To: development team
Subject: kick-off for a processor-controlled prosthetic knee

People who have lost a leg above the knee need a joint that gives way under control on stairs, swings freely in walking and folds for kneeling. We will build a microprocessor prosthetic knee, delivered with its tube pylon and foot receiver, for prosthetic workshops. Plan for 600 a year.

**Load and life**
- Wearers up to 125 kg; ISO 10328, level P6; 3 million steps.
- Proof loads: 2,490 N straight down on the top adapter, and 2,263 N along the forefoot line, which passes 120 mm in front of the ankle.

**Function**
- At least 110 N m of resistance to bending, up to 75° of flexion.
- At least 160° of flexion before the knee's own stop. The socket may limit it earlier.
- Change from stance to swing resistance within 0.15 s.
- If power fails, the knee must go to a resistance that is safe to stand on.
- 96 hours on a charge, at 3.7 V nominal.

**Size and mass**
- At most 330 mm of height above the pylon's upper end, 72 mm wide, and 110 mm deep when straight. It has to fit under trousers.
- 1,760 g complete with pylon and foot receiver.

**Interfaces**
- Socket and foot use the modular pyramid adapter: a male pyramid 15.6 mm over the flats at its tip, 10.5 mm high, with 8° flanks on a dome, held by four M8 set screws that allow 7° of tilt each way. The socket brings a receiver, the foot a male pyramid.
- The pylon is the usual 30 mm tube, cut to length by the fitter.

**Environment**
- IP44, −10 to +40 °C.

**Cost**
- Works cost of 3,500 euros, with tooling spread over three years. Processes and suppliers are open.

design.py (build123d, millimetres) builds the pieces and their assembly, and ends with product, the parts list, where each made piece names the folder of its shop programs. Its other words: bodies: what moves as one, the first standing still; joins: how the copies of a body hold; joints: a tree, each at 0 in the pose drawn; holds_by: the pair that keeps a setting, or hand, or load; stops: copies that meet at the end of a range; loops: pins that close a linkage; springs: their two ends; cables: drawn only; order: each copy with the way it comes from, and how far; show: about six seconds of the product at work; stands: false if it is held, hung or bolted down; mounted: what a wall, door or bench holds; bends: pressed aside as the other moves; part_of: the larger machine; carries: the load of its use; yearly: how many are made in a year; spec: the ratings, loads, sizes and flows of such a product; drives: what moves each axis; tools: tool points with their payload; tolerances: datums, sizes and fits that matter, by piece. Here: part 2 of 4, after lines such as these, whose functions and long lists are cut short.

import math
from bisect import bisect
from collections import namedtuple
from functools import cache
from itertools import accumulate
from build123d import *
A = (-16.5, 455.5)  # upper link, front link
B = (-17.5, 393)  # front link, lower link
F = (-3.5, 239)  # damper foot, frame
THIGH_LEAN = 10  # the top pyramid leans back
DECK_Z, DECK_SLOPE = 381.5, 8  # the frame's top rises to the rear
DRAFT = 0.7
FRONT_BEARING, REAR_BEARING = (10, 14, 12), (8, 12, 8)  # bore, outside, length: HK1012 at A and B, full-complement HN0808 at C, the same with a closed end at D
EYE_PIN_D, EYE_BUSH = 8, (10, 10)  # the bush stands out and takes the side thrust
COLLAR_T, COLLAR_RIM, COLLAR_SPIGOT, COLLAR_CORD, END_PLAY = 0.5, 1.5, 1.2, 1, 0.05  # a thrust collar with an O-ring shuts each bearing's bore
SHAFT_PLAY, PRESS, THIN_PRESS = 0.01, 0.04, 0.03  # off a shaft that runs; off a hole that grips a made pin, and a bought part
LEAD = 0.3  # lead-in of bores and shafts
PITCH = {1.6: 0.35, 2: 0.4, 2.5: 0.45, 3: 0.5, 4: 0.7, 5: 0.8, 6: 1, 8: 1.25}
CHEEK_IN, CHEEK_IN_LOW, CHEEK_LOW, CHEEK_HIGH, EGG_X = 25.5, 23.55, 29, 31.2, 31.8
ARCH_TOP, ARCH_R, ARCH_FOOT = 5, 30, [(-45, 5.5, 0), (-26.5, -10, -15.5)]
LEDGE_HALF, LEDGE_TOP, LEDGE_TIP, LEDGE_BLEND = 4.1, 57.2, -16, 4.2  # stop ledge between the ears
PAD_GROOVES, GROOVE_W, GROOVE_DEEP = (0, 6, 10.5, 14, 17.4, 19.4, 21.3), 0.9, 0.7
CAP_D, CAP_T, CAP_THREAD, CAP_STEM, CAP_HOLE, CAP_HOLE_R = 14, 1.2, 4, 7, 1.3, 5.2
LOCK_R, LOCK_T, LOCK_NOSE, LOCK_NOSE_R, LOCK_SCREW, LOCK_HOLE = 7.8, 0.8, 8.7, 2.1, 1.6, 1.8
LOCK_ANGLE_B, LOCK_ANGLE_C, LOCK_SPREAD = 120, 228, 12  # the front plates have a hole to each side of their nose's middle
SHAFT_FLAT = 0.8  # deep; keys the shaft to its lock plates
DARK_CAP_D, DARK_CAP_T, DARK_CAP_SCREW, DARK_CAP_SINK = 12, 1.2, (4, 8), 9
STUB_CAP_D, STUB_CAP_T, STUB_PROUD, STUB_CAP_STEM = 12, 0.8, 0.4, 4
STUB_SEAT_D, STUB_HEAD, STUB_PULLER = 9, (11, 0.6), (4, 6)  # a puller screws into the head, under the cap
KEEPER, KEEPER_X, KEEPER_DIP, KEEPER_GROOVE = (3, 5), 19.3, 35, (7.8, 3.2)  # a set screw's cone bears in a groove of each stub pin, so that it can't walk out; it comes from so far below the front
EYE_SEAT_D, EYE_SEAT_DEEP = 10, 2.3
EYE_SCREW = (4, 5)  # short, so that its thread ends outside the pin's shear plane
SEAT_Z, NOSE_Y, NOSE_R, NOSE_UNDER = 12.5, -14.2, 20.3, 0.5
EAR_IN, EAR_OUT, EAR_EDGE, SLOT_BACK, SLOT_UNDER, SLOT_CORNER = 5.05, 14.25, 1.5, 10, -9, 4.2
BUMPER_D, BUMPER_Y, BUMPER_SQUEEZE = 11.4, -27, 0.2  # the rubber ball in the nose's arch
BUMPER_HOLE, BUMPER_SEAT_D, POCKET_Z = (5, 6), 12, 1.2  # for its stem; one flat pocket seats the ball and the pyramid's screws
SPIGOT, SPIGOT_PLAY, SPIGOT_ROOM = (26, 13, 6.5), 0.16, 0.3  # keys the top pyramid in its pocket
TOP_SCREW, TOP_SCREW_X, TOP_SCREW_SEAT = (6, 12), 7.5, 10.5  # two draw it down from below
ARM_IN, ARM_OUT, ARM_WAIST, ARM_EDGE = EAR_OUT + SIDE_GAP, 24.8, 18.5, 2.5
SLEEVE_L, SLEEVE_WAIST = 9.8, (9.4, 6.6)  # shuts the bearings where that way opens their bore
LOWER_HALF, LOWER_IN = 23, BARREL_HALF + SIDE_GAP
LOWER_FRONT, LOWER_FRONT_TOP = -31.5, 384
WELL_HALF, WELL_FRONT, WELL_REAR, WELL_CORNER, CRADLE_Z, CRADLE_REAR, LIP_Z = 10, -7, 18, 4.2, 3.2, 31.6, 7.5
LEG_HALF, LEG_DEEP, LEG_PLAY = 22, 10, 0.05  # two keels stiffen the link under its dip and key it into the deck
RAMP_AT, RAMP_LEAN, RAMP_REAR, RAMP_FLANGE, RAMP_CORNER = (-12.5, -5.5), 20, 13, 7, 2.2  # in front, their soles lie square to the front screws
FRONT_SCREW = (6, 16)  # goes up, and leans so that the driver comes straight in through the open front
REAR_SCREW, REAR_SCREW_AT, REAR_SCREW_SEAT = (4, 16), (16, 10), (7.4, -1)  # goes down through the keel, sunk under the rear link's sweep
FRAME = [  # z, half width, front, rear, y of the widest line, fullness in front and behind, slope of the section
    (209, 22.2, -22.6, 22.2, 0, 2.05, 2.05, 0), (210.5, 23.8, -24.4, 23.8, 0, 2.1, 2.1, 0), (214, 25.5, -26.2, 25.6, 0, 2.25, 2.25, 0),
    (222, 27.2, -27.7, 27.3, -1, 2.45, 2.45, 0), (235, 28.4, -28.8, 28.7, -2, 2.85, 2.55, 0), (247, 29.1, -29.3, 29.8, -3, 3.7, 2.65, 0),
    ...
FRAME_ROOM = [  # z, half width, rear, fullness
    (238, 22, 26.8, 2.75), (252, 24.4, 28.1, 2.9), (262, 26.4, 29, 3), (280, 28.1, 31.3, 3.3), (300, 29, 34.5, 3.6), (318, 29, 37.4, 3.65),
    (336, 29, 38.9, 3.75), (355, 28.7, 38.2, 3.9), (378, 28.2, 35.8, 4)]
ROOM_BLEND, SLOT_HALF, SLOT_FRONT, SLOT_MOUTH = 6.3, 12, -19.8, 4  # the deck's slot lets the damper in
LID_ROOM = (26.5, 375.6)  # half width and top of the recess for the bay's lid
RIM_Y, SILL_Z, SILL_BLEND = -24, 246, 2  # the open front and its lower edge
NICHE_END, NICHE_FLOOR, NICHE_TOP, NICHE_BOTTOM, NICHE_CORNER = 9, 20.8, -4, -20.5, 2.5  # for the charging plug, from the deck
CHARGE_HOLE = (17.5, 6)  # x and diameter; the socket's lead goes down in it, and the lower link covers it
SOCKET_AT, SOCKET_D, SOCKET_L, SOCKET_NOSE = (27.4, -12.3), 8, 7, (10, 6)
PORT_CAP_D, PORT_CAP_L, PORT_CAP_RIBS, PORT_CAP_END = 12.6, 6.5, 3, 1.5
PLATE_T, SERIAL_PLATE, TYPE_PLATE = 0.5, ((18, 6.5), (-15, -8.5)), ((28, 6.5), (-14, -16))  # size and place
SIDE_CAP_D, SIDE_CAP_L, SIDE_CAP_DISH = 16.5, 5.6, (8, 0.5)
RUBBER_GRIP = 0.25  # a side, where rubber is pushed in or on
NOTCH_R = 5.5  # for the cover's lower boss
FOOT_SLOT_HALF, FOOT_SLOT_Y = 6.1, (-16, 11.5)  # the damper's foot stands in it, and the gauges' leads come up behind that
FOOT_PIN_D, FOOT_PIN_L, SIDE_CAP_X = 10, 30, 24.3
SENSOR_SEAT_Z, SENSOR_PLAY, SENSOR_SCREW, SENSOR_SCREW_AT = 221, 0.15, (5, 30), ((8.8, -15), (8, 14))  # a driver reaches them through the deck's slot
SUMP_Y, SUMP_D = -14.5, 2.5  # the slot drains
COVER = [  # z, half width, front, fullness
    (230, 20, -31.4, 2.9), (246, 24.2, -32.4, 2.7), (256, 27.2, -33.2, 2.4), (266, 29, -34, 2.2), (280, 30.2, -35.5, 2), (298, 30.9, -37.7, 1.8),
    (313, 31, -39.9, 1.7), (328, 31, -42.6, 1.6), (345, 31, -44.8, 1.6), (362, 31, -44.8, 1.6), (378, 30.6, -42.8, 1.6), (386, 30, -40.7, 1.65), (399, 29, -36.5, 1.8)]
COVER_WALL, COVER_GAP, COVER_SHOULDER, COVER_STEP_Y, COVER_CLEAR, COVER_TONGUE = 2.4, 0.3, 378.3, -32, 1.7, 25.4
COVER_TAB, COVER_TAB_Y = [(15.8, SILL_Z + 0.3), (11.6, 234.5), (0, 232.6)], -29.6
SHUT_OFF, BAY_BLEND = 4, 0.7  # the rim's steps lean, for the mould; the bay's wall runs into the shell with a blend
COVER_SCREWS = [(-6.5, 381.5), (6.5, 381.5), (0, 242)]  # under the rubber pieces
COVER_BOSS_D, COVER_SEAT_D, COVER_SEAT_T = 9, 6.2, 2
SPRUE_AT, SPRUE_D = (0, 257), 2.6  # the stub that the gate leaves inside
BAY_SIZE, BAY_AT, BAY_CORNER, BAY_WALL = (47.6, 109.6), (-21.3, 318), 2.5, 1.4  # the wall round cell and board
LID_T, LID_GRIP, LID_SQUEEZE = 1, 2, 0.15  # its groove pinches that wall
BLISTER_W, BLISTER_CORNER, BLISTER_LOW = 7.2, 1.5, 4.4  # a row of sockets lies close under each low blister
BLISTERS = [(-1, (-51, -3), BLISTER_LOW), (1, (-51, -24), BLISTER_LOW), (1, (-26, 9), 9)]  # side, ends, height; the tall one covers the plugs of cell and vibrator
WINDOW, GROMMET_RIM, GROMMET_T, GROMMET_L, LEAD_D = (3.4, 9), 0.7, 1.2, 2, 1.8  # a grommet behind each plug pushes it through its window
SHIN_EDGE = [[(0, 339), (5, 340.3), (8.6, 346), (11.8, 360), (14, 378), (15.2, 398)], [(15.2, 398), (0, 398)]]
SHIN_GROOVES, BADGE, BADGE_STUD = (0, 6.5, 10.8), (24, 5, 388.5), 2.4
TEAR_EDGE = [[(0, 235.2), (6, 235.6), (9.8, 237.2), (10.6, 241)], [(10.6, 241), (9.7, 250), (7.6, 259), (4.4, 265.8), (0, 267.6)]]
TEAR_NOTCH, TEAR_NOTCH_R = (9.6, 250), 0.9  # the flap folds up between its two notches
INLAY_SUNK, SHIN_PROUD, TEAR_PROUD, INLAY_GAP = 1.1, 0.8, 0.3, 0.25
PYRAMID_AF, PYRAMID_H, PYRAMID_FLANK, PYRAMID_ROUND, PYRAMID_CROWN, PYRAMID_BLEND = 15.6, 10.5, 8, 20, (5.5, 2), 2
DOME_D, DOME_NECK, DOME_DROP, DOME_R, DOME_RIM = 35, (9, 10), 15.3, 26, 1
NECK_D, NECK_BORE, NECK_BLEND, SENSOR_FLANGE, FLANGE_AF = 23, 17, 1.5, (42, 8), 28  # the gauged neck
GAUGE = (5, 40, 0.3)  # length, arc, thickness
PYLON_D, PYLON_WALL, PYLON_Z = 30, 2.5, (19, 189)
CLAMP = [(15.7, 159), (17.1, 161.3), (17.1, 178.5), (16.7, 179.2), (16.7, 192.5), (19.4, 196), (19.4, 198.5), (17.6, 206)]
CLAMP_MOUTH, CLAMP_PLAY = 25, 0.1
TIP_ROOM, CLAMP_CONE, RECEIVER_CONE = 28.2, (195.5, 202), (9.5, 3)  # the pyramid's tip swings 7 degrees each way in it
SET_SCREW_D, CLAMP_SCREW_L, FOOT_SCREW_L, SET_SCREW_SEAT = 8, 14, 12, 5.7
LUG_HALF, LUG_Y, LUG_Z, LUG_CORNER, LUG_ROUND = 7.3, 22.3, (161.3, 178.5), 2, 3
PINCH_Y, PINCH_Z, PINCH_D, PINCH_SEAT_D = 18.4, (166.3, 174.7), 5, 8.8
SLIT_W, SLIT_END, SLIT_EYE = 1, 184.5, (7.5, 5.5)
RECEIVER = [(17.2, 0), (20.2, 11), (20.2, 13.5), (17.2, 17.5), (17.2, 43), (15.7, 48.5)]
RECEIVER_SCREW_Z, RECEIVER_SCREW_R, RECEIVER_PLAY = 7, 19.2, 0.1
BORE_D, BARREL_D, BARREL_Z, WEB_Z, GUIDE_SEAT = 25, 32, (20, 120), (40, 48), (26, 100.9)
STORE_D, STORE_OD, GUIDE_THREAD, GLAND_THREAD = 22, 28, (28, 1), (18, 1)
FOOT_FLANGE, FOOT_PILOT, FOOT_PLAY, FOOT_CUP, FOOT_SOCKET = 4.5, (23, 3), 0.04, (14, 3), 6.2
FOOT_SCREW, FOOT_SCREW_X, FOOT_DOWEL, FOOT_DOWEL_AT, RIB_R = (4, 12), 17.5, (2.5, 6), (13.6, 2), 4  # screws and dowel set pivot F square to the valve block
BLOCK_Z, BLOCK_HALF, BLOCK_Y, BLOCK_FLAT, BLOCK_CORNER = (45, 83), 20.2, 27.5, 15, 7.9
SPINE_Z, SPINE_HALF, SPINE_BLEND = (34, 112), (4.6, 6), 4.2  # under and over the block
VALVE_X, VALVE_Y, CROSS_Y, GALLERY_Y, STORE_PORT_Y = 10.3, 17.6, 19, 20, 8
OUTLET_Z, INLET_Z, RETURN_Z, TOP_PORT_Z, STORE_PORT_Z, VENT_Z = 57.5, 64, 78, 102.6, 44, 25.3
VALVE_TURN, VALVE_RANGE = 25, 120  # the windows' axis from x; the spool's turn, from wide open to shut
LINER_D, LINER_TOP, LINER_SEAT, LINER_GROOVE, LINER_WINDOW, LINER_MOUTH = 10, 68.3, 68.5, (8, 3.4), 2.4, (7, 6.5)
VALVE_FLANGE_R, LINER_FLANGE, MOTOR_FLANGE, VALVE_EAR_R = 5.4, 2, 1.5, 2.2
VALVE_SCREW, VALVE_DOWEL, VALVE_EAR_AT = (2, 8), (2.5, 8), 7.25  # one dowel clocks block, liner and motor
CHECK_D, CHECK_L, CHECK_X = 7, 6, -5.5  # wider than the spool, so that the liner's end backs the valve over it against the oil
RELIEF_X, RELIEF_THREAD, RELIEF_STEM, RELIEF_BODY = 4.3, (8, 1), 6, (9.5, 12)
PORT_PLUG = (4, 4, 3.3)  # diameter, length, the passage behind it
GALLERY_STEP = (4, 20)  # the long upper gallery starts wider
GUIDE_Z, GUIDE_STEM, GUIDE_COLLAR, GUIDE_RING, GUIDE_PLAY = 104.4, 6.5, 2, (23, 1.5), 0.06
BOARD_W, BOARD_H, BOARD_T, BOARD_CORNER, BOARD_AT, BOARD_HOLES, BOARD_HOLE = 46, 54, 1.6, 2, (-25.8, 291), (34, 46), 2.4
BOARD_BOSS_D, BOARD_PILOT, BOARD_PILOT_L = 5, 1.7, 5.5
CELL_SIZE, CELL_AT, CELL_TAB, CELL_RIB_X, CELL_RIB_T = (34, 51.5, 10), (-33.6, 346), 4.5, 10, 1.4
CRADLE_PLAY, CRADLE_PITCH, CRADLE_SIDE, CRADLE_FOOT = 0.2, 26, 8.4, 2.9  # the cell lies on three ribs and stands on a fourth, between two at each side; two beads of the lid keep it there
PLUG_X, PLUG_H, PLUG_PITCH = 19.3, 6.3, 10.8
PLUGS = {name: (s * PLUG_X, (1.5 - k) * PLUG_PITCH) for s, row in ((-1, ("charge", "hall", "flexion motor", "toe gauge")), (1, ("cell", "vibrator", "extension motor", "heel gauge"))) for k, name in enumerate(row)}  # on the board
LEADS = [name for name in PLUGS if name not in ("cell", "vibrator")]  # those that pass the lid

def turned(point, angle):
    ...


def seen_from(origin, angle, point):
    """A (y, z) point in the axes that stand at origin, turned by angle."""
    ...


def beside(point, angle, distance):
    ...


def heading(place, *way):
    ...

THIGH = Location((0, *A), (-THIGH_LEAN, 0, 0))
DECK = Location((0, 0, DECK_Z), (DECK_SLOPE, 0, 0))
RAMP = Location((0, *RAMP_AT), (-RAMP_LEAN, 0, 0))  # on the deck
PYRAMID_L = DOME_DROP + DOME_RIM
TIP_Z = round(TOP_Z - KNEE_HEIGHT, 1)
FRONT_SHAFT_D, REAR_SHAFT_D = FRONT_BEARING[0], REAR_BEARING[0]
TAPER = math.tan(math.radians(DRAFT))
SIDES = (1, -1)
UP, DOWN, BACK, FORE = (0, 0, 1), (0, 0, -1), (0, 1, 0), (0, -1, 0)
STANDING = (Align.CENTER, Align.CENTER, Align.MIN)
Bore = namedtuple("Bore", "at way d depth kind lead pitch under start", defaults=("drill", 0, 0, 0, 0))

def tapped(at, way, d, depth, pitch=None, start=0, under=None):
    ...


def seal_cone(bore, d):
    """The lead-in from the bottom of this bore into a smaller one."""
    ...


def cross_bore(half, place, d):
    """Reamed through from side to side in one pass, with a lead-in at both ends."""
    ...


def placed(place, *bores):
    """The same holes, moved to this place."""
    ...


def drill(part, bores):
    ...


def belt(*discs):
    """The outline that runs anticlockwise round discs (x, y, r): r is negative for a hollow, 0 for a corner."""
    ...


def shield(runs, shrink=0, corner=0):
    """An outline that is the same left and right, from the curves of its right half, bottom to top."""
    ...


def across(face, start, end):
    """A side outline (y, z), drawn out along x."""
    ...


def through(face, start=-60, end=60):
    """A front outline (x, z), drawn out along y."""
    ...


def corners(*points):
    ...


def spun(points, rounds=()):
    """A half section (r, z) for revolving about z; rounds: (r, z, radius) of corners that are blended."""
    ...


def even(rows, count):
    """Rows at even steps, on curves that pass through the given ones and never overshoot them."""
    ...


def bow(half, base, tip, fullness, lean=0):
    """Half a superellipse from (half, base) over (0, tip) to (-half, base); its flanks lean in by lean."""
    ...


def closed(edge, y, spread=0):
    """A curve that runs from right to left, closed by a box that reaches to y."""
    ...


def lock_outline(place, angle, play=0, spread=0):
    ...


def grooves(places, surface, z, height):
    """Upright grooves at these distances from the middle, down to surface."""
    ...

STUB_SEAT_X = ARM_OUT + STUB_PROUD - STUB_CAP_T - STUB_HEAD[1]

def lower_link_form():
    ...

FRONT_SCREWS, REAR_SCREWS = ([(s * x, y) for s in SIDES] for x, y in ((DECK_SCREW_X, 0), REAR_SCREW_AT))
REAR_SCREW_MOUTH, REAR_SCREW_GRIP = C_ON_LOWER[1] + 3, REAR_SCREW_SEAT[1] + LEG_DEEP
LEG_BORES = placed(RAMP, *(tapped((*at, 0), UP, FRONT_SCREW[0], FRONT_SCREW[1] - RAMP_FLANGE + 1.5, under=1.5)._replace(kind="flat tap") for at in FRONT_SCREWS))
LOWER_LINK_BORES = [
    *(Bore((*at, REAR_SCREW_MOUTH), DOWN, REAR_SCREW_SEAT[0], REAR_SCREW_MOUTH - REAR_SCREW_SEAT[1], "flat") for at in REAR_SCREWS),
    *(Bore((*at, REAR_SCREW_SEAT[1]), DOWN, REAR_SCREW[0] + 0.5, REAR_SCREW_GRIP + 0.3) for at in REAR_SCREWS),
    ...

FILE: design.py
LOWER_LINK_COVER_BORES = [tapped((x, *seen_from((0, DECK_Z), DECK_SLOPE, (LOWER_FRONT, z))), (0, *turned((1, 0), -DECK_SLOPE)), 3, 7) for x, z in COVER_SCREWS[:2]]


def make_lower_link():
    return drill(lower_link_form(), LOWER_LINK_BORES + LEG_BORES + LOWER_LINK_COVER_BORES)


# ================================================================ frame and cover
@cache
def frame_outside():
    sections = [Location((0, 0, z), (slope, 0, 0)) * Wire([bow(half, wide, rear, behind), bow(half, wide, front, before)])
                for z, half, front, rear, wide, before, behind, slope in even(FRAME, 48)]
    return Solid.make_loft(sections)


CEILING = DECK * RAMP * Pos(0, 0, -RAMP_FLANGE)  # the heads of the front screws bear on it


@cache
def frame_room():
    """Open to the front, and widest there."""
    with BuildPart() as room:
        add(Solid.make_loft([Pos(0, 0, z) * closed(bow(half, -6, rear, fullness, TAPER), -40, 34 * TAPER) for z, half, rear, fullness in even(FRAME_ROOM, 15)]))
        split(bisect_by=Plane.XY.offset(SILL_Z))
        split(bisect_by=Plane(CEILING), keep=Keep.BOTTOM)
        fillet([edge for k in (0, -1) for edge in room.faces().sort_by(Axis.Z)[k].edges() if edge.center().Y > -39], ROOM_BLEND)
    return room.part


def deck_slot():
    """From above; its mouth is rounded, so that the damper's barrel passes."""
    front = seen_from((0, DECK_Z), DECK_SLOPE, (SLOT_FRONT, CEILING.position.Z))[0]
    right = [(SLOT_HALF + SLOT_MOUTH, -40, 0), (SLOT_HALF + SLOT_MOUTH, front + SLOT_MOUTH, -SLOT_MOUTH), (SLOT_HALF - WELL_CORNER, WELL_REAR - WELL_CORNER, WELL_CORNER)]
    return belt(*right, *[(-x, y, r) for x, y, r in right[::-1]])


def lid_recess():
    """From the front; it opens upward between the lips that lie beside the lower link."""
    (half, top), lip = LID_ROOM, LEG_HALF + LEG_PLAY
    right = [(half, 345, 0), (half - WELL_CORNER, top - WELL_CORNER, WELL_CORNER), (lip, top, 0), (lip, 400, 0)]
    return belt(*right, *[(-x, z, r) for x, z, r in right[::-1]])


@cache
def frame_form():
    x, z = COVER_SCREWS[2]
    with BuildPart() as frame:
        add(frame_outside())
        add(across(belt((-60, SILL_Z, 0), (RIM_Y - SILL_BLEND, SILL_Z + SILL_BLEND, SILL_BLEND), (RIM_Y, 400, 0), (-60, 400, 0)), -50, 50), mode=Mode.SUBTRACT)
        add(frame_room(), mode=Mode.SUBTRACT)
        add(through(lid_recess(), -50, SLOT_FRONT), mode=Mode.SUBTRACT)
        extrude(DECK * Pos(0, 0, 1) * deck_slot(), 35, dir=heading(DECK, *DOWN), mode=Mode.SUBTRACT)
        add(through(belt((x, z, NOTCH_R), (x, z + 10, NOTCH_R)), -50, RIM_Y), mode=Mode.SUBTRACT)
    return frame.part


def ramp_plan():
    """The front seat of the lower link's keels, on the ramp; it runs out into their pocket."""
    with BuildSketch() as plan:
        with Locations((0, RAMP_REAR - 16)):
            RectangleRounded(2 * (LEG_HALF + LEG_PLAY), 32, RAMP_CORNER)
    return plan.sketch.face()


def keel_pocket():
    """Their rear seat, under the lower link's well."""
    with BuildSketch(Plane.XY.offset(-LEG_DEEP)) as plan:
        with Locations((0, (WELL_FRONT + WELL_REAR) / 2)):
            RectangleRounded(2 * (LEG_HALF + LEG_PLAY), WELL_REAR - WELL_FRONT, WELL_CORNER)
    return plan.sketch.face()


def niche_outline():
    """The groove across the frame's back that takes the charging plug, from behind."""
    x = NICHE_END - NICHE_CORNER
    return belt((x, NICHE_BOTTOM + NICHE_CORNER, NICHE_CORNER), (x, NICHE_TOP - NICHE_CORNER, NICHE_CORNER), (-36, NICHE_TOP, 0), (-36, NICHE_BOTTOM, 0))


def foot_slot():
    front, rear = FOOT_SLOT_Y
    return belt((0, front + FOOT_SLOT_HALF, FOOT_SLOT_HALF), (0, rear - FOOT_SLOT_HALF, FOOT_SLOT_HALF))


SENSOR_SCREWS = [(s * x, y) for x, y in SENSOR_SCREW_AT for s in SIDES]
SEAT_DEEP, FLOOR_T = SENSOR_SEAT_Z - FRAME[0][0], SILL_Z - SENSOR_SEAT_Z
FRAME_BORES = [
    Bore((0, 0, FRAME[0][0]), UP, SENSOR_FLANGE[0], SEAT_DEEP, "fine", LEAD), *(Bore((*at, SENSOR_SEAT_Z), UP, SENSOR_SCREW[0] + 0.3, FLOOR_T + 0.3) for at in SENSOR_SCREWS),
    *(Bore((s * (SIDE_CAP_X + SIDE_CAP_L), *F), (-s, 0, 0), SIDE_CAP_D, SIDE_CAP_L, "flat") for s in SIDES), *cross_bore(SIDE_CAP_X, F, FOOT_PIN_D - THIN_PRESS),
    tapped((COVER_SCREWS[2][0], RIM_Y, COVER_SCREWS[2][1]), BACK, 3, FOOT_SLOT_Y[0] - RIM_Y + 1.2, under=0.8),
    *placed(DECK, Bore((NICHE_END, *SOCKET_AT), (1, 0, 0), SOCKET_D + 0.1, SOCKET_L + 0.5, "flat"))]
DECK_BORES = placed(DECK, *(tapped((*at, -LEG_DEEP), DOWN, REAR_SCREW[0], REAR_SCREW[1] - REAR_SCREW_GRIP + 1.5, under=4) for at in REAR_SCREWS), Bore((CHARGE_HOLE[0], SOCKET_AT[0], 0), DOWN, CHARGE_HOLE[1], 31))
RAMP_BORES = placed(DECK * RAMP, *(Bore((*at, 0), DOWN, FRONT_SCREW[0] + 0.4, RAMP_FLANGE + 0.3) for at in FRONT_SCREWS))


def make_frame():
    with BuildPart() as frame:
        add(frame_form())
        extrude(DECK * RAMP * ramp_plan(), 15, dir=heading(DECK * RAMP, *UP), mode=Mode.SUBTRACT)
        extrude(DECK * keel_pocket(), LEG_DEEP + 1, dir=heading(DECK, *UP), mode=Mode.SUBTRACT)
        add(DECK * through(niche_outline(), NICHE_FLOOR, 50), mode=Mode.SUBTRACT)
        extrude(Pos(0, 0, FRAME[0][0]) * foot_slot(), SILL_Z + 1 - FRAME[0][0], dir=UP, mode=Mode.SUBTRACT)
    return drill(frame.part, FRAME_BORES + DECK_BORES + RAMP_BORES)


@cache
def cover_body(inward=0, shift=0):
    """The front cover as a solid; inward: less this wall; shift: moved back by so much."""
    base = RIM_Y - COVER_GAP
    reach = 3 + inward
    rows = even(COVER, 24)
    return Solid.make_loft([Pos(0, shift, z) * closed(bow(half - inward, base, front + inward, fullness, 0.06), base + reach, 0.06 * reach) for z, half, front, fullness in rows])


@cache
def cover_outline():
    """The cover from the front: a tab at its foot, a tongue under the front link's arch."""
    (root, sill), (corner, low), (_, tip) = COVER_TAB
    top, radius = B[1] + ARCH_TOP - COVER_CLEAR, ARCH_R
    side = COVER_TONGUE
    foot = top - radius + math.sqrt(radius**2 - side**2)
    with BuildSketch() as outline:
        with BuildLine():
            Polyline((corner, low), (root, sill), (35, sill), (35, COVER_SHOULDER), (side, COVER_SHOULDER), (side, foot))
            ThreePointArc((side, foot), (0, top), (-side, foot))
            Polyline((-side, foot), (-side, COVER_SHOULDER), (-35, COVER_SHOULDER), (-35, sill), (-root, sill), (-corner, low))
            ThreePointArc((-corner, low), (0, tip), (corner, low))
        make_face()
        fillet([v for v in outline.vertices() if abs(v.X) < 20], 2.5)
    return outline.sketch.face()


def behind_cover():
    """All behind the cover's stepped rim."""
    base, sill, lean = RIM_Y - COVER_GAP, COVER_TAB[0][1], math.tan(math.radians(SHUT_OFF))
    steps = [(COVER_TAB_Y, 200), (10, 200), (10, 420), (COVER_STEP_Y, 420), (COVER_STEP_Y, COVER_SHOULDER), (base, COVER_SHOULDER - (base - COVER_STEP_Y) * lean),
             (base, sill + 1.2), (base - 0.7, sill + 0.1 + (base - 0.7 - COVER_TAB_Y) * lean), (COVER_TAB_Y, sill + 0.1)]
    return across(corners(*steps), -60, 60)


def post(x, z, d, end, start=-50):
    """A drafted boss that stands on the cover's inside and ends at y = end."""
    return Solid.make_cone(d / 2, d / 2 + (end - start) * TAPER, end - start, Plane((x, end, z), z_dir=FORE))


COVER_BOSS_Y = [LOWER_FRONT, LOWER_FRONT, RIM_Y]
BOARD_SCREWS = [(s * BOARD_HOLES[0] / 2, BOARD_AT[1] + t * BOARD_HOLES[1] / 2) for s in SIDES for t in SIDES]


def cover_seats():
    """The wells of the cover's three screws."""
    return [post(x, z, COVER_SEAT_D, y - COVER_SEAT_T) for (x, z), y in zip(COVER_SCREWS, COVER_BOSS_Y)]


BAY = Plane((0, *BAY_AT), x_dir=(-1, 0, 0), z_dir=BACK).location


def bay_plan(grow):
    """The inside of the wall round cell and board, so much larger all round."""
    with BuildSketch() as plan:
        RectangleRounded(BAY_SIZE[0] + 2 * grow, BAY_SIZE[1] + 2 * grow, BAY_CORNER + grow)
    return plan.sketch.face()


def bay_wall():
    deep = 25
    outside, inside = (Solid.make_loft([bay_plan(grow).outer_wire(), Pos(0, 0, -deep) * bay_plan(grow + s * deep * TAPER).outer_wire()]) for grow, s in ((BAY_WALL, 1), (0, -1)))
    return BAY * (outside - inside)


def blisters(grow):
    """The room over both rows of plugs, so much larger all round."""
    rooms = []
    for side, (start, end), high in BLISTERS:
        with BuildPart() as room:
            with BuildSketch():
                with Locations((side * PLUG_X, (start + end) / 2)):
                    RectangleRounded(BLISTER_W + 2 * grow, end - start + 2 * grow, BLISTER_CORNER + grow)
            extrude(amount=high + grow)
            fillet(room.edges().group_by(Axis.Z)[-1], BLISTER_CORNER / 2 + grow)
        rooms.append(room.part)
    return Part() + rooms


WINDOWS = [(PLUGS[name][0], PLUGS[name][1] + BOARD_AT[1] - BAY_AT[1]) for name in LEADS]


def make_bay_lid():
    outer, inner = BAY_WALL - LID_SQUEEZE, LID_SQUEEZE
    with BuildPart() as lid:
        extrude(Pos(0, 0, -LID_GRIP) * bay_plan(outer + LID_T), LID_GRIP + LID_T, dir=UP)
        extrude(bay_plan(outer) - bay_plan(inner), LID_GRIP, dir=DOWN, mode=Mode.SUBTRACT)
        extrude(bay_plan(inner - LID_T), LID_GRIP, dir=DOWN, mode=Mode.SUBTRACT)
        with BuildSketch():
            with Locations(*[(s * CELL_RIB_X, CELL_AT[1] + CELL_TAB / 2 - BAY_AT[1]) for s in SIDES]):
                SlotOverall(CELL_SIZE[1] - 16, 2 * LID_T, rotation=90)
        extrude(amount=CELL_AT[0] + CELL_SIZE[2] - BAY_AT[0])
        add(blisters(LID_T))
        add(blisters(0), mode=Mode.SUBTRACT)
        with BuildSketch(Plane.XY.offset(BLISTER_LOW)):
            with Locations(*WINDOWS):
                RectangleRounded(*WINDOW, 0.8)
        extrude(amount=LID_T, mode=Mode.SUBTRACT)
    return lid.part


def make_lead_grommet():
    """It is threaded on its lead before the plug is fitted."""
    with BuildPart() as grommet:
        for grow, length in ((GROMMET_RIM, GROMMET_T), (LID_SQUEEZE, -GROMMET_L)):
            with BuildSketch():
                RectangleRounded(WINDOW[0] + 2 * grow, WINDOW[1] + 2 * grow, 0.8 + grow)
            extrude(amount=length)
        Cylinder(LEAD_D / 2, 10, mode=Mode.SUBTRACT)
    return grommet.part


def cradle():
    """The ribs round the cell."""
    (width, length, _), (floor, z) = CELL_SIZE, CELL_AT
    inner, outer, foot = width / 2 + CRADLE_PLAY, (BAY_SIZE[0] + BAY_WALL) / 2, z - length / 2 + CELL_TAB - CRADLE_PLAY - CELL_RIB_T / 2
    seat, flanks = [(k * CELL_RIB_X, z) for k in (-1, 0, 1)], [(s * (inner + outer) / 2, z + (CELL_TAB + t * CRADLE_PITCH) / 2) for s in SIDES for t in SIDES]
    with BuildPart() as ribs:
        for high, places, size in ((0, seat, (CELL_RIB_T, 2 * (z - foot))), (CRADLE_FOOT, [(0, foot)], (width - 8, CELL_RIB_T)), (CRADLE_SIDE, flanks, (outer - inner, CELL_RIB_T))):
            with BuildSketch(Plane.XZ.offset(-floor - high)):
                with Locations(*places):
                    Rectangle(*size)
            extrude(amount=15, taper=-DRAFT)
    return ribs.part


@cache
def make_front_cover():
    with BuildPart() as room:
        add(cover_body(COVER_WALL))
        for s in SIDES:
            add(across(corners((-50, COVER_SHOULDER - 2.4), (-10, COVER_SHOULDER - 1.8), (-10, 400), (-50, 400)), s * (LOWER_HALF + 0.6), s * 40), mode=Mode.SUBTRACT)
        add(across(corners((-50, 220), (-10, 220), (-10, SILL_Z + 1.8), (-50, SILL_Z + 2.8)), -40, 40), mode=Mode.SUBTRACT)
    with BuildPart() as fittings:
        add([post(x, z, COVER_BOSS_D, y) for (x, z), y in zip(COVER_SCREWS, COVER_BOSS_Y)])
        add([post(x, z, BOARD_BOSS_D, BOARD_AT[0]) for x, z in BOARD_SCREWS])
        add([post(*SPRUE_AT, SPRUE_D, BAY_AT[0]), bay_wall()])
        add(cradle())
        add(cover_body(COVER_WALL / 2) + across(corners((RIM_Y - 1, 250), (-10, 250), (-10, 376), (RIM_Y - 1, 376)), -26, 26), mode=Mode.INTERSECT)
    with BuildPart() as cover:
        add(cover_body())
        add(through(cover_outline()), mode=Mode.INTERSECT)
        add([room.part, behind_cover()], mode=Mode.SUBTRACT)
        add(fittings.part)
        wall = bay_plan(BAY_WALL).outer_wire()
        fillet([e for e in cover.edges() if e.bounding_box().max.Y < RIM_Y and wall.distance_to((e.center().X, e.center().Z - BAY_AT[1])) < 0.4], BAY_BLEND)
        for edge in (SHIN_EDGE, TEAR_EDGE):
            add(through(shield(edge), -60, -26) - cover_body(shift=INLAY_SUNK), mode=Mode.SUBTRACT)
        add(cover_seats(), mode=Mode.SUBTRACT)
        add([Solid.make_cylinder(1.7, 20, Plane((x, -20, z), z_dir=FORE)) for x, z in COVER_SCREWS], mode=Mode.SUBTRACT)
        add([Solid.make_cone(BOARD_PILOT / 2 + 0.05, BOARD_PILOT / 2 - 0.02, BOARD_PILOT_L, Plane((x, BOARD_AT[0], z), z_dir=FORE)) for x, z in BOARD_SCREWS], mode=Mode.SUBTRACT)
    return cover.part


def inlay(edge, proud):
    """A rubber skin that lies in one of the cover's recesses."""
    with BuildPart() as skin:
        add(through(shield(edge, INLAY_GAP), -60, -26))
        add(cover_body(shift=-proud), mode=Mode.INTERSECT)
        add(cover_body(shift=INLAY_SUNK), mode=Mode.SUBTRACT)
    return skin.part


def make_shin_insert():
    width, height, z = BADGE
    with BuildPart() as insert:
        add(inlay(SHIN_EDGE, SHIN_PROUD))
        add(through(cover_outline()), mode=Mode.INTERSECT)
        floor = cover_body(shift=GROOVE_DEEP - SHIN_PROUD)
        add(grooves(SHIN_GROOVES, floor, 335, 65), mode=Mode.SUBTRACT)
        with BuildSketch(mode=Mode.PRIVATE) as badge:
            with Locations((0, z)):
                SlotOverall(width, height)
                with GridLocations(width - height, 0, 2, 1):
                    Circle(BADGE_STUD / 2, mode=Mode.SUBTRACT)
        add(through(badge.sketch.face(), -60, -26) - floor, mode=Mode.SUBTRACT)
    return insert.part


def make_screw_flap():
    with BuildPart() as flap:
        add(inlay(TEAR_EDGE, TEAR_PROUD))
        with BuildSketch(Plane.XZ):
            with Locations(*[(s * TEAR_NOTCH[0], TEAR_NOTCH[1]) for s in SIDES]):
                Circle(TEAR_NOTCH_R)
        extrude(amount=60, mode=Mode.SUBTRACT)
    return flap.part


def make_side_cap():
    r, (dish, deep) = SIDE_CAP_D / 2 + RUBBER_GRIP, SIDE_CAP_DISH
    with BuildPart() as cap:
        revolve(spun([(0, 2.8), (r - 2.2, 2.8), (r - 2, 0), (r - 0.4, 0), (r, 0.6), (r, SIDE_CAP_L), (dish / 2 + deep, SIDE_CAP_L), (dish / 2, SIDE_CAP_L - deep), (0, SIDE_CAP_L - deep)], [(r, SIDE_CAP_L, 1.2)]), Axis.Z)
    return cap.part


def make_port_cap():
    r, step = PORT_CAP_D / 2, PORT_CAP_L / PORT_CAP_RIBS
    ribs = [point for k in range(1, PORT_CAP_RIBS) for point in ((r, k * step - 0.5), (r - 0.5, k * step - 0.2), (r - 0.5, k * step + 0.2), (r, k * step + 0.5))]
    with BuildPart() as cap:
        grip = SOCKET_NOSE[0] / 2 - RUBBER_GRIP
        revolve(spun([(grip, 0), (r, 0), *ribs, (r, PORT_CAP_L), (0, PORT_CAP_L), (0, PORT_CAP_L - PORT_CAP_END), (grip, PORT_CAP_L - PORT_CAP_END)], [(r, PORT_CAP_L, 1)]), Axis.Z)
    return cap.part


def name_plate(size):
    with BuildPart() as plate:
        with BuildSketch():
            RectangleRounded(*size, 1)
        extrude(amount=PLATE_T)
    return plate.part


def make_serial_plate():
    return name_plate(SERIAL_PLATE[0])


def make_type_plate():
    return name_plate(TYPE_PLATE[0])


# ================================================================ pyramids, clamp and pylon
def pyramid_turning(rest, rounds=()):
    """Half section of a pyramid on its dome before the flanks are cut: the tip at z = 0, pointing down; rest closes it."""
    r, (flat, drop) = PYRAMID_ROUND / 2, PYRAMID_CROWN
    with BuildSketch(Plane.XZ) as section:
        with BuildLine():
            Polyline((0, 0), (flat, 0), (r, drop), DOME_NECK)
            RadiusArc(DOME_NECK, (DOME_D / 2, DOME_DROP), -DOME_R)
            Polyline((DOME_D / 2, DOME_DROP), (DOME_D / 2, PYRAMID_L), *rest, (0, 0))
        make_face()
        for *at, radius in [(*DOME_NECK, PYRAMID_BLEND), *rounds]:
            fillet(section.vertices().sort_by_distance((*at, 0))[0], radius)
    return section.sketch


FLANK_ROOT = (PYRAMID_AF / 2 - PYRAMID_H * math.tan(math.radians(PYRAMID_FLANK)), PYRAMID_H)


def pyramid(rest, rounds=()):
    """Each flank runs into the dome with a blend."""
    cut = Pos(*FLANK_ROOT) * Rot(0, 0, PYRAMID_FLANK) * belt((PYRAMID_BLEND, -PYRAMID_BLEND, PYRAMID_BLEND), (0, -15, 0), (12, -15, 0), (12, 0, 0))
    with BuildPart() as adapter:
        revolve(pyramid_turning(rest, rounds), Axis.Z)
        add([Rot(0, 0, 90 * k) * across(cut, -15, 15) for k in range(4)], mode=Mode.SUBTRACT)
    return adapter.part


def threaded_stem(thread, root, length):
    """Half section of a threaded stem that stands on a shoulder at z = root: relief, thread, chamfer."""
    r, pitch = thread[0] / 2, thread[1]
    return [(r - 0.7 * pitch, root), (r - 0.7 * pitch, root + 2), (r, root + 2), (r, root + length - 0.7 * pitch), (r - 0.7 * pitch, root + length)]


SPIGOT_END, SENSOR_END = PYRAMID_L + SPIGOT[2], SENSOR_SEAT_Z - TIP_Z
FLANGE_Z, FLANGE_R = SENSOR_END - SENSOR_FLANGE[1], (SENSOR_FLANGE[0] - SENSOR_PLAY) / 2
LOWER_PYRAMID_REST = [(NECK_D / 2, PYRAMID_L), (NECK_D / 2, FLANGE_Z), (FLANGE_R, FLANGE_Z), (FLANGE_R, SENSOR_END - LEAD), (FLANGE_R - LEAD, SENSOR_END), (NECK_BORE / 2, SENSOR_END), (NECK_BORE / 2, PYRAMID_L), (0, PYRAMID_L)]
TOP_PYRAMID_BORES = [tapped((s * TOP_SCREW_X, 0, SPIGOT_END), DOWN, TOP_SCREW[0], TOP_SCREW[1] - (SEAT_Z - POCKET_Z - SPIGOT[2]) + 1.5, under=1.5)._replace(kind="flat tap") for s in SIDES]
LOWER_PYRAMID_BORES = [*(tapped((*at, SENSOR_END), DOWN, SENSOR_SCREW[0], SENSOR_SCREW[1] - FLOOR_T + 1.2, under=1.2)._replace(kind="flat tap") for at in SENSOR_SCREWS),
                       Bore((0, SUMP_Y, SENSOR_END), DOWN, SUMP_D, SENSOR_FLANGE[1] + 0.3)]


def spigot_plan():
    length, width = (size - SPIGOT_PLAY for size in SPIGOT[:2])
    return belt(*((s * (length - width) / 2, 0, width / 2) for s in SIDES))

def make_top_pyramid():
    with BuildPart() as adapter:
        add(pyramid([(0, PYRAMID_L)]))
        extrude(Pos(0, 0, PYRAMID_L) * spigot_plan(), SPIGOT[2], dir=UP)
    return drill(adapter.part, TOP_PYRAMID_BORES)


def make_lower_pyramid():
    with BuildPart() as adapter:
        add(pyramid(LOWER_PYRAMID_REST, [(*corner, NECK_BLEND) for corner in LOWER_PYRAMID_REST[:2]]))
        with Locations(*[(s * (FLANGE_AF / 2 + 10), 0, FLANGE_Z - 1) for s in SIDES]):
            Box(20, 50, 20, align=STANDING, mode=Mode.SUBTRACT)
    return drill(adapter.part, LOWER_PYRAMID_BORES)


def make_strain_gauge():
    length, arc, thick = GAUGE
    with BuildPart() as gauge:
        revolve(spun([(NECK_BORE / 2 - thick, 0), (NECK_BORE / 2, 0), (NECK_BORE / 2, length), (NECK_BORE / 2 - thick, length)]), Axis.Z, arc)
    return gauge.part


GAUGE_Z = TIP_Z + PYRAMID_L + 0.8
GAUGES = [Pos(0, 0, GAUGE_Z) * Rot(0, 0, -s * 90 - GAUGE[1] / 2) for s in SIDES]


def make_gauge_potting():
    with BuildPart() as potting:
        with Locations((0, 0, TIP_Z + PYRAMID_L)):
            Cylinder(NECK_BORE / 2, SENSOR_END - PYRAMID_L, align=STANDING)
        add([place * make_strain_gauge() for place in GAUGES], mode=Mode.SUBTRACT)
    return potting.part


def four_screws(r, z, rise):
    """Heads and inward directions of a receiver's four set screws."""
    out = turned((1, 0), rise)
    return [((*turned((r, 0), 90 * k), z), (*turned((-out[0], 0), 90 * k), -out[1])) for k in range(4)]


FLANK_SEAT = (PYRAMID_AF / 2 - SET_SCREW_SEAT * math.tan(math.radians(PYRAMID_FLANK)), TIP_Z + SET_SCREW_SEAT)
CLAMP_SCREWS = four_screws(*beside(FLANK_SEAT, PYRAMID_FLANK, CLAMP_SCREW_L), PYRAMID_FLANK)
RECEIVER_SCREWS = four_screws(RECEIVER_SCREW_R, RECEIVER_SCREW_Z, -PYRAMID_FLANK)


def set_screw_bores(screws):
    return [tapped(tuple(p - 2 * w for p, w in zip(at, way)), way, SET_SCREW_D, 15, under=0) for at, way in screws]


def dome_z(r):
    """Height of the lower pyramid's dome at this radius."""
    start, end = DOME_NECK, (DOME_D / 2, DOME_DROP)
    chord = math.dist(start, end)
    way = math.degrees(math.atan2(end[1] - start[1], end[0] - start[0]))
    centre = beside(beside(start, way, chord / 2), way + 90, math.sqrt(DOME_R**2 - chord**2 / 4))
    return TIP_Z + centre[1] - math.sqrt(DOME_R**2 - (r - centre[0]) ** 2)


CLAMP_BORE = PYLON_D + CLAMP_PLAY
CLAMP_SEAT = [(CLAMP_MOUTH / 2 + 2.5, dome_z(CLAMP_MOUTH / 2 + 2.5) - 0.04), (CLAMP_MOUTH / 2, dome_z(CLAMP_MOUTH / 2) - 0.04)]
CLAMP_INSIDE = [(CLAMP[-1][0] - 0.6, CLAMP[-1][1]), *CLAMP_SEAT, (CLAMP_MOUTH / 2, CLAMP_CONE[1]), (TIP_ROOM / 2, CLAMP_CONE[0]), (TIP_ROOM / 2, PYLON_Z[1]),
                (CLAMP_BORE / 2, PYLON_Z[1]), (CLAMP_BORE / 2, CLAMP[0][1] + LEAD), (CLAMP_BORE / 2 + LEAD, CLAMP[0][1])]
CLAMP_ROUNDS = [(*CLAMP[4], 4), (*CLAMP[5], 2), (*CLAMP[6], 3)]
PINCH_BORES = [bore for s, z in zip(SIDES, PINCH_Z) for bore in (
    Bore((s * 18, PINCH_Y, z), (-s, 0, 0), PINCH_SEAT_D, 18 - LUG_HALF, "flat"),
    Bore((s * LUG_HALF, PINCH_Y, z), (-s, 0, 0), PINCH_D + 0.3, LUG_HALF, "flat"),
    tapped((0, PINCH_Y, z), (-s, 0, 0), PINCH_D, LUG_HALF + 3, under=0))]
LUG_R = LUG_Y + 1


def lug_plan():
    reach = CLAMP[1][0]
    blend = 3.2
    y = math.sqrt((reach + blend) ** 2 - (LUG_HALF + blend) ** 2) + 0.01
    right = [(LUG_HALF + blend, y, -blend), (LUG_HALF - LUG_CORNER, LUG_Y - LUG_CORNER, LUG_CORNER)]
    return belt((0, 0, reach), *right, *[(-x, y, r) for x, y, r in right[::-1]])


def clamp_section():
    return spun([*CLAMP, (0, CLAMP[-1][1]), (0, CLAMP[0][1])], CLAMP_ROUNDS)


def make_tube_clamp():
    with BuildPart() as clamp:
        extrude(Pos(0, 0, LUG_Z[0]) * lug_plan(), LUG_Z[1] - LUG_Z[0], dir=UP)
        revolve(spun([(0, LUG_Z[0]), (LUG_R, LUG_Z[0]), (LUG_R, LUG_Z[1]), (0, LUG_Z[1])], [(LUG_R, LUG_Z[1], LUG_ROUND)]), Axis.Z, mode=Mode.INTERSECT)
        revolve(clamp_section(), Axis.Z)
        revolve(spun([*CLAMP_INSIDE, (0, CLAMP[0][1]), (0, CLAMP[-1][1])]), Axis.Z, mode=Mode.SUBTRACT)
        with Locations((0, 20, CLAMP[0][1])):
            Box(SLIT_W, 20, SLIT_END - CLAMP[0][1], align=STANDING, mode=Mode.SUBTRACT)
        with BuildSketch(Plane.XZ):
            with Locations((0, SLIT_END)):
                SlotOverall(*SLIT_EYE, rotation=90)
        extrude(amount=-LUG_R, mode=Mode.SUBTRACT)
    return drill(clamp.part, [*set_screw_bores(CLAMP_SCREWS), *PINCH_BORES])


def make_pylon():
    with BuildPart() as tube:
        with BuildSketch():
            Circle(PYLON_D / 2)
            Circle(PYLON_D / 2 - PYLON_WALL, mode=Mode.SUBTRACT)
        extrude(amount=PYLON_Z[1] - PYLON_Z[0])
    return tube.part


RECEIVER_BORE = PYLON_D + RECEIVER_PLAY
RECEIVER_INSIDE = [(RECEIVER_BORE / 2 + LEAD, RECEIVER[-1][1]), (RECEIVER_BORE / 2, RECEIVER[-1][1] - LEAD), (RECEIVER_BORE / 2, PYLON_Z[0]), (TIP_ROOM / 2, PYLON_Z[0]),
                   (TIP_ROOM / 2, RECEIVER_CONE[0]), (CLAMP_MOUTH / 2, RECEIVER_CONE[1]), (CLAMP_MOUTH / 2, 2), (CLAMP_MOUTH / 2 + 3, 0)]
RECEIVER_ROUNDS = [(*RECEIVER[1], 4), (*RECEIVER[2], 3), (*RECEIVER[3], 3)]


def make_foot_receiver():
    with BuildPart() as receiver:
        revolve(spun([*RECEIVER, *RECEIVER_INSIDE], RECEIVER_ROUNDS), Axis.Z)
    return drill(receiver.part, set_screw_bores(RECEIVER_SCREWS))


# ================================================================ pivots
def revolved(points, rounds=()):
    with BuildPart() as part:
        revolve(spun(points, rounds), Axis.Z)
    return part.part


def tube(inside, outside, length):
    with BuildPart() as part:
        with BuildSketch():
            Circle(outside / 2)
            Circle(inside / 2, mode=Mode.SUBTRACT)
        extrude(amount=length)
    return part.part


def rod_stock(d, length):
    with BuildPart() as part:
        Cylinder(d / 2, length, align=STANDING)
    return part.part


Shaft = namedtuple("Shaft", "d half thread depth keyed sink under", defaults=(0, None))
SHAFT_A = Shaft(FRONT_SHAFT_D, EGG_X - DARK_CAP_T, DARK_CAP_SCREW[0], DARK_CAP_SCREW[1], False, DARK_CAP_SINK - 2 * DARK_CAP_T + 0.4)
SHAFT_B = Shaft(FRONT_SHAFT_D, CHEEK_LOW + END_PLAY, CAP_THREAD, CAP_STEM + 1.5, True)
SHAFT_C = Shaft(REAR_SHAFT_D, LOWER_HALF + END_PLAY, CAP_THREAD, CAP_STEM + 1.5, True)
EYE_PIN = Shaft(EYE_PIN_D, EAR_OUT - EYE_SEAT_DEEP, EYE_SCREW[0], EYE_SCREW[1] + 1.1, False, under=1.1)
KEY_L = LOCK_T + 0.3


def shaft_section(shaft):
    r = (shaft.d - SHAFT_PLAY) / 2
    return [(0, -shaft.half), (r - LEAD, -shaft.half), (r, LEAD - shaft.half), (r, shaft.half - LEAD), (r - LEAD, shaft.half), (0, shaft.half)]


def shaft_bores(shaft):
    return [tapped((0, 0, s * shaft.half), (0, 0, -s), shaft.thread, shaft.depth, under=shaft.under)._replace(lead=max(shaft.sink - shaft.thread, 0) / 2) for s in SIDES]


def pivot_shaft(shaft):
    with BuildPart() as part:
        revolve(spun(shaft_section(shaft)), Axis.Z)
        if shaft.keyed:
            with Locations(*[(shaft.d / 2 - SHAFT_FLAT + 2, 0, s * shaft.half) for s in SIDES]):
                Box(4, 10, 2 * KEY_L, mode=Mode.SUBTRACT)
    return drill(part.part, shaft_bores(shaft))


def make_shaft_a():
    return pivot_shaft(SHAFT_A)


def make_shaft_b():
    return pivot_shaft(SHAFT_B)


def make_shaft_c():
    return pivot_shaft(SHAFT_C)


def make_eye_pin():
    return pivot_shaft(EYE_PIN)


# The seat is thicker than the journal, so that the journal passes the arm untouched.
STUB_L, STUB_R, STUB_SEAT_L, STUB_SEAT_R = STUB_SEAT_X - EAR_IN - 0.9, (REAR_SHAFT_D - SHAFT_PLAY) / 2, STUB_SEAT_X - ARM_IN - 0.1, (STUB_SEAT_D + PRESS) / 2
STUB_SECTION = [(0, -STUB_L), (STUB_R - LEAD, -STUB_L), (STUB_R, LEAD - STUB_L), (STUB_R, -STUB_SEAT_L), (STUB_SEAT_R - LEAD, -STUB_SEAT_L), (STUB_SEAT_R, LEAD - STUB_SEAT_L), (STUB_SEAT_R, -0.5),
                (STUB_SEAT_R - 0.25, -0.5), (STUB_SEAT_R - 0.25, 0), (STUB_HEAD[0] / 2, 0), (STUB_HEAD[0] / 2, STUB_HEAD[1]), (0, STUB_HEAD[1])]
STUB_BORE, STUB_GROOVE_Z = tapped((0, 0, STUB_HEAD[1]), DOWN, *STUB_PULLER, under=1.1), KEEPER_X - STUB_SEAT_X


def make_stub_pin():
    root, wide = KEEPER_GROOVE
    with BuildPart() as pin:
        revolve(spun(STUB_SECTION), Axis.Z)
        with Locations((0, 0, STUB_GROOVE_Z)):
            Torus((root + wide) / 2, wide / 2, mode=Mode.SUBTRACT)
    return drill(pin.part, [STUB_BORE])


def make_stub_cap():
    """A bevelled disc; its stem is pushed into the puller's thread."""
    r, stem = STUB_CAP_D / 2 - 0.05, STUB_PULLER[0] / 2 + LID_SQUEEZE
    return revolved([(0, -STUB_CAP_STEM), (stem - 0.5, -STUB_CAP_STEM), (stem, 1 - STUB_CAP_STEM), (stem, 0), (r, 0), (r, STUB_CAP_T - STUB_PROUD), (r - 1, STUB_CAP_T), (0, STUB_CAP_T)])


def lock_plate(d, spread):
    flat = d / 2 - SHAFT_FLAT + 0.1
    with BuildPart() as plate:
        extrude(lock_outline((0, 0), 0, 0, spread), LOCK_T, dir=UP)
        extrude(Face(Wire.make_circle(d / 2 + 0.1)) - corners((flat, -d), (d, -d), (d, d), (flat, d)), LOCK_T, dir=UP, mode=Mode.SUBTRACT)
        with Locations(*{turned((LOCK_NOSE, 0), s * spread) for s in SIDES}):
            Cylinder(LOCK_HOLE / 2, 4, mode=Mode.SUBTRACT)
    return plate.part


def make_lock_plate():
    return lock_plate(REAR_SHAFT_D, 0)


def make_front_lock_plate():
    return lock_plate(FRONT_SHAFT_D, LOCK_SPREAD)


def collar_section(bearing):
    """The flange is over z = 0; the spigot is pressed into the bearing's seat, and shuts an O-ring in against the bearing's lip."""
    bore, seat, recess = bearing[0] / 2 + 0.1, (bearing[1] + PRESS) / 2, bearing[0] / 2 + 0.88 * COLLAR_CORD
    rim = bearing[1] / 2 + COLLAR_RIM
    return [(bore, COLLAR_T), (rim, COLLAR_T), (rim, 0), (seat, 0), (seat, 0.15 - COLLAR_SPIGOT), (seat - 0.15, -COLLAR_SPIGOT), (recess, -COLLAR_SPIGOT), (recess, 0), (bore, 0)]


def make_front_collar():
    return revolved(collar_section(FRONT_BEARING))


def make_rear_collar():
    return revolved(collar_section(REAR_BEARING))


SLEEVE_BORE, SLEEVE_R = REAR_SHAFT_D + 0.2, REAR_BEARING[1] / 2 + PRESS / 2
SLEEVE_SECTION = [(r, s * z) for s in SIDES for r, z in [(SLEEVE_WAIST[0] / 2, SLEEVE_WAIST[1] / 2), (SLEEVE_R, SLEEVE_WAIST[1] / 2), (SLEEVE_R, SLEEVE_L / 2 - LEAD), (SLEEVE_R - LEAD, SLEEVE_L / 2), (SLEEVE_BORE / 2, SLEEVE_L / 2)][::s]]


def make_grease_sleeve():
    return revolved(SLEEVE_SECTION)


CAP_SECTION = [(0, -CAP_T), (CAP_D / 2 - 0.6, -CAP_T), (CAP_D / 2, 0.5 - CAP_T), (CAP_D / 2, 0), *threaded_stem((CAP_THREAD, PITCH[CAP_THREAD]), 0, CAP_STEM), (0, CAP_STEM)]
CAP_BORES = [Bore((s * CAP_HOLE_R, 0, -CAP_T), UP, CAP_HOLE, CAP_T + 0.3) for s in SIDES]


def make_bright_cap():
    return drill(revolved(CAP_SECTION), CAP_BORES)


DARK_CAP_SECTION = [(DARK_CAP_SINK / 2 - DARK_CAP_T, 0), (DARK_CAP_D / 2, 0), (DARK_CAP_D / 2, DARK_CAP_T - LEAD), (DARK_CAP_D / 2 - LEAD, DARK_CAP_T), (DARK_CAP_SINK / 2, DARK_CAP_T)]


def make_dark_cap():
    return revolved(DARK_CAP_SECTION)


# The bumper's ball presses on the front link's ledge when the knee is straight, and quietens the heel's landing.
BUMPER_Z = (B[1] + LEDGE_TOP + BUMPER_D / 2 - BUMPER_SQUEEZE - A[1] + BUMPER_Y * math.sin(math.radians(THIGH_LEAN))) / math.cos(math.radians(THIGH_LEAN))
BUMPER = THIGH * Pos(0, BUMPER_Y, BUMPER_Z)


def make_bumper():
    """Its stem is pushed home in the nose."""
    r, grip, end = BUMPER_D / 2, BUMPER_HOLE[0] / 2 + RUBBER_GRIP, POCKET_Z + BUMPER_HOLE[1] - BUMPER_Z
    neck = (grip, math.sqrt(r**2 - grip**2))
    with BuildPart() as bumper:
        with BuildSketch(Plane.XZ):
            with BuildLine():
                ThreePointArc((0, -r), (r, 0), neck)
                Polyline(neck, (grip, end - 1), (grip - 0.6, end), (0, end), (0, -r))
            make_face()
        revolve(axis=Axis.Z)
    return bumper.part


def make_bearing_cup(bore, outside, length, shut=False):
    """shut: its end at z = 0 is closed."""
    wall, lip = 0.5, bore / 2 + 0.3
    foot = 0 if shut else lip
    return revolved([(foot, 0), (outside / 2, 0), (outside / 2, length), (lip, length), (lip, length - wall), (outside / 2 - wall, length - wall), (outside / 2 - wall, wall), (foot, wall)],
                    [(outside / 2, 0, 0.4), (outside / 2, length, 0.4)])


def make_bearing_needles(bore, outside, length, full=False):
    """full: the needles stand side by side, and grease holds them in place of a cage."""
    needle = (outside - bore) / 2 - 0.5
    middle = (bore + needle) / 2
    with BuildPart() as needles:
        with Locations((0, 0, length / 2)):
            Cylinder(middle + 0.25 * needle, length - 1.2)
            Cylinder(middle - 0.2 * needle, length, mode=Mode.SUBTRACT)
            with PolarLocations(middle, int(math.tau * middle / needle) if full else round(math.pi * middle)):
                Cylinder(needle / 2 - 0.01, length - 2.2)
    return needles.part


# ================================================================ damper
def spine_corners(r, half):
    """The rib that carries an oil gallery, on a tube of this radius."""
    y = math.sqrt((r + SPINE_BLEND) ** 2 - (half + SPINE_BLEND) ** 2) + 0.01
    right = [(half + SPINE_BLEND, y, -SPINE_BLEND), (half - 1, BLOCK_Y - 1, 1)]
    return [(0, 0, r), *right, *[(-x, y, c) for x, y, c in right[::-1]]]


def store_plan(spine=False):
    """The store's tube with the two ribs that take the foot's screws."""
    far, near = STORE_OD / 2 + SPINE_BLEND + 0.01, RIB_R + SPINE_BLEND + 0.01
    x = (far**2 - near**2 + FOOT_SCREW_X**2) / (2 * FOOT_SCREW_X)
    y = math.sqrt(far**2 - x**2)
    right, left = ([(0, 0, STORE_OD / 2), (s * x, -s * y, -SPINE_BLEND), (s * FOOT_SCREW_X, 0, RIB_R), (s * x, s * y, -SPINE_BLEND)] for s in SIDES)
    return belt(*right, *spine_corners(STORE_OD / 2, SPINE_HALF[0]) * spine, *left)


@cache
def cylinder_form():
    r, right = BARREL_D / 2, [(BLOCK_HALF - BLOCK_CORNER, y, BLOCK_CORNER) for y in (BLOCK_FLAT, BLOCK_Y - BLOCK_CORNER)]
    block = belt((0, 0, r), *right, *[(-x, y, c) for x, y, c in right[::-1]])
    levels = [BARREL_Z[0], SPINE_Z[0], *BLOCK_Z, SPINE_Z[1], BARREL_Z[1]]
    plans = [store_plan(), store_plan(spine=True), block, belt(*spine_corners(r, SPINE_HALF[1])), Face(Wire.make_circle(r))]
    with BuildPart() as cylinder:
        for plan, low, high in zip(plans, levels, levels[1:]):
            extrude(Pos(0, 0, low) * plan, high - low, dir=UP)
    return cylinder.part


def port_thread(at, way, thread, stem):
    """The flat-bottomed thread for a stem of this length."""
    return tapped(at, way, thread[0], stem + 1.6 * thread[1], thread[1], under=1.6 * thread[1])._replace(kind="flat tap")


TOP, BOTTOM, WEB = (0, 0, BARREL_Z[1]), (0, 0, BARREL_Z[0]), WEB_Z[1] - WEB_Z[0]
GUIDE_PORT, GUIDE_BORE, FOOT_PORT = port_thread(TOP, DOWN, GUIDE_THREAD, GUIDE_STEM), Bore(TOP, DOWN, GUIDE_SEAT[0], BARREL_Z[1] - GUIDE_SEAT[1], "fine"), Bore(BOTTOM, UP, FOOT_PILOT[0], FOOT_SOCKET, "fine", LEAD)
VALVE_SEATS = [Pos(s * VALVE_X, VALVE_Y) * Rot(0, 0, 90 - s * (90 - VALVE_TURN)) for s in SIDES]
FOOT_DOWEL_IN, VALVE_DOWEL_IN = FOOT_DOWEL[1] / 2, VALVE_DOWEL[1] / 2
CYLINDER_BORES = [
    GUIDE_PORT, seal_cone(GUIDE_PORT, GUIDE_SEAT[0]), GUIDE_BORE, seal_cone(GUIDE_BORE, BORE_D), Bore(TOP, DOWN, BORE_D, BARREL_Z[1] - WEB_Z[1], "fine"),
    FOOT_PORT, seal_cone(FOOT_PORT, STORE_D), Bore(BOTTOM, UP, STORE_D, WEB_Z[0] - BARREL_Z[0], "fine"),
    *(tapped((s * FOOT_SCREW_X, 0, BARREL_Z[0]), UP, FOOT_SCREW[0], FOOT_SCREW[1] - FOOT_FLANGE + 1.5) for s in SIDES),
    Bore((*FOOT_DOWEL_AT, BARREL_Z[0]), UP, FOOT_DOWEL[0] - 0.02, FOOT_DOWEL_IN, "ream", under=0.6),
    tapped((RELIEF_X, 0, WEB_Z[0]), UP, RELIEF_THREAD[0], WEB + 2, RELIEF_THREAD[1], under=0),
    *(Bore((s * VALVE_X, VALVE_Y, BLOCK_Z[0]), UP, LINER_D - THIN_PRESS, LINER_SEAT - BLOCK_Z[0], "fine", LEAD) for s in SIDES)]
VALVE_FIXINGS = [*(tapped((0, s * VALVE_EAR_AT, BLOCK_Z[0]), UP, VALVE_SCREW[0], VALVE_SCREW[1] - LINER_FLANGE - MOTOR_FLANGE + 0.8) for s in SIDES),
                 Bore((VALVE_EAR_AT, 0, BLOCK_Z[0]), UP, VALVE_DOWEL[0] - 0.02, VALVE_DOWEL_IN, "ream", under=0.6)]

# Flexion: lower chamber, right spool, lower gallery and store; the upper chamber refills through the check valve over that spool. The relief valve in the web opens at RELIEF_BAR.
# Extension: upper chamber, upper gallery, left spool, lower gallery, store, check valve in the web, lower chamber.
PASSAGE = PORT_PLUG[2]
OIL_WAYS = [
    Bore((VALVE_X, BLOCK_Y, INLET_Z), FORE, PASSAGE, 24), Bore((0, BLOCK_Y, TOP_PORT_Z), FORE, PASSAGE, BLOCK_Y - BORE_D / 2), Bore((0, BLOCK_Y, STORE_PORT_Z), FORE, PASSAGE, BLOCK_Y - STORE_PORT_Y),
    Bore((-BLOCK_HALF, CROSS_Y, INLET_Z), (1, 0, 0), PASSAGE, BLOCK_HALF + 0.5), Bore((BLOCK_HALF, CROSS_Y, OUTLET_Z), (-1, 0, 0), PASSAGE, BLOCK_HALF + VALVE_X),
    Bore((BLOCK_HALF, CROSS_Y, RETURN_Z), (-1, 0, 0), PASSAGE, BLOCK_HALF + 0.5)]
# Oil is pumped in at the lower gallery until it leaves the upper one without air, and then 0.9 ml more to charge the store.
GALLERIES = [Bore((0, GALLERY_Y, SPINE_Z[0]), UP, PASSAGE, OUTLET_Z + 0.5 - SPINE_Z[0]), Bore((0, GALLERY_Y, SPINE_Z[1]), DOWN, PASSAGE, SPINE_Z[1] - INLET_Z + 0.5, start=GALLERY_STEP[1])]
CHECK_SEATS = [Bore((CHECK_X, 0, WEB_Z[1]), DOWN, CHECK_D - THIN_PRESS, CHECK_L, "ream", under=0.1), Bore((VALVE_X, VALVE_Y, LINER_SEAT), UP, CHECK_D - THIN_PRESS, CHECK_L, "ream", under=0.1)]
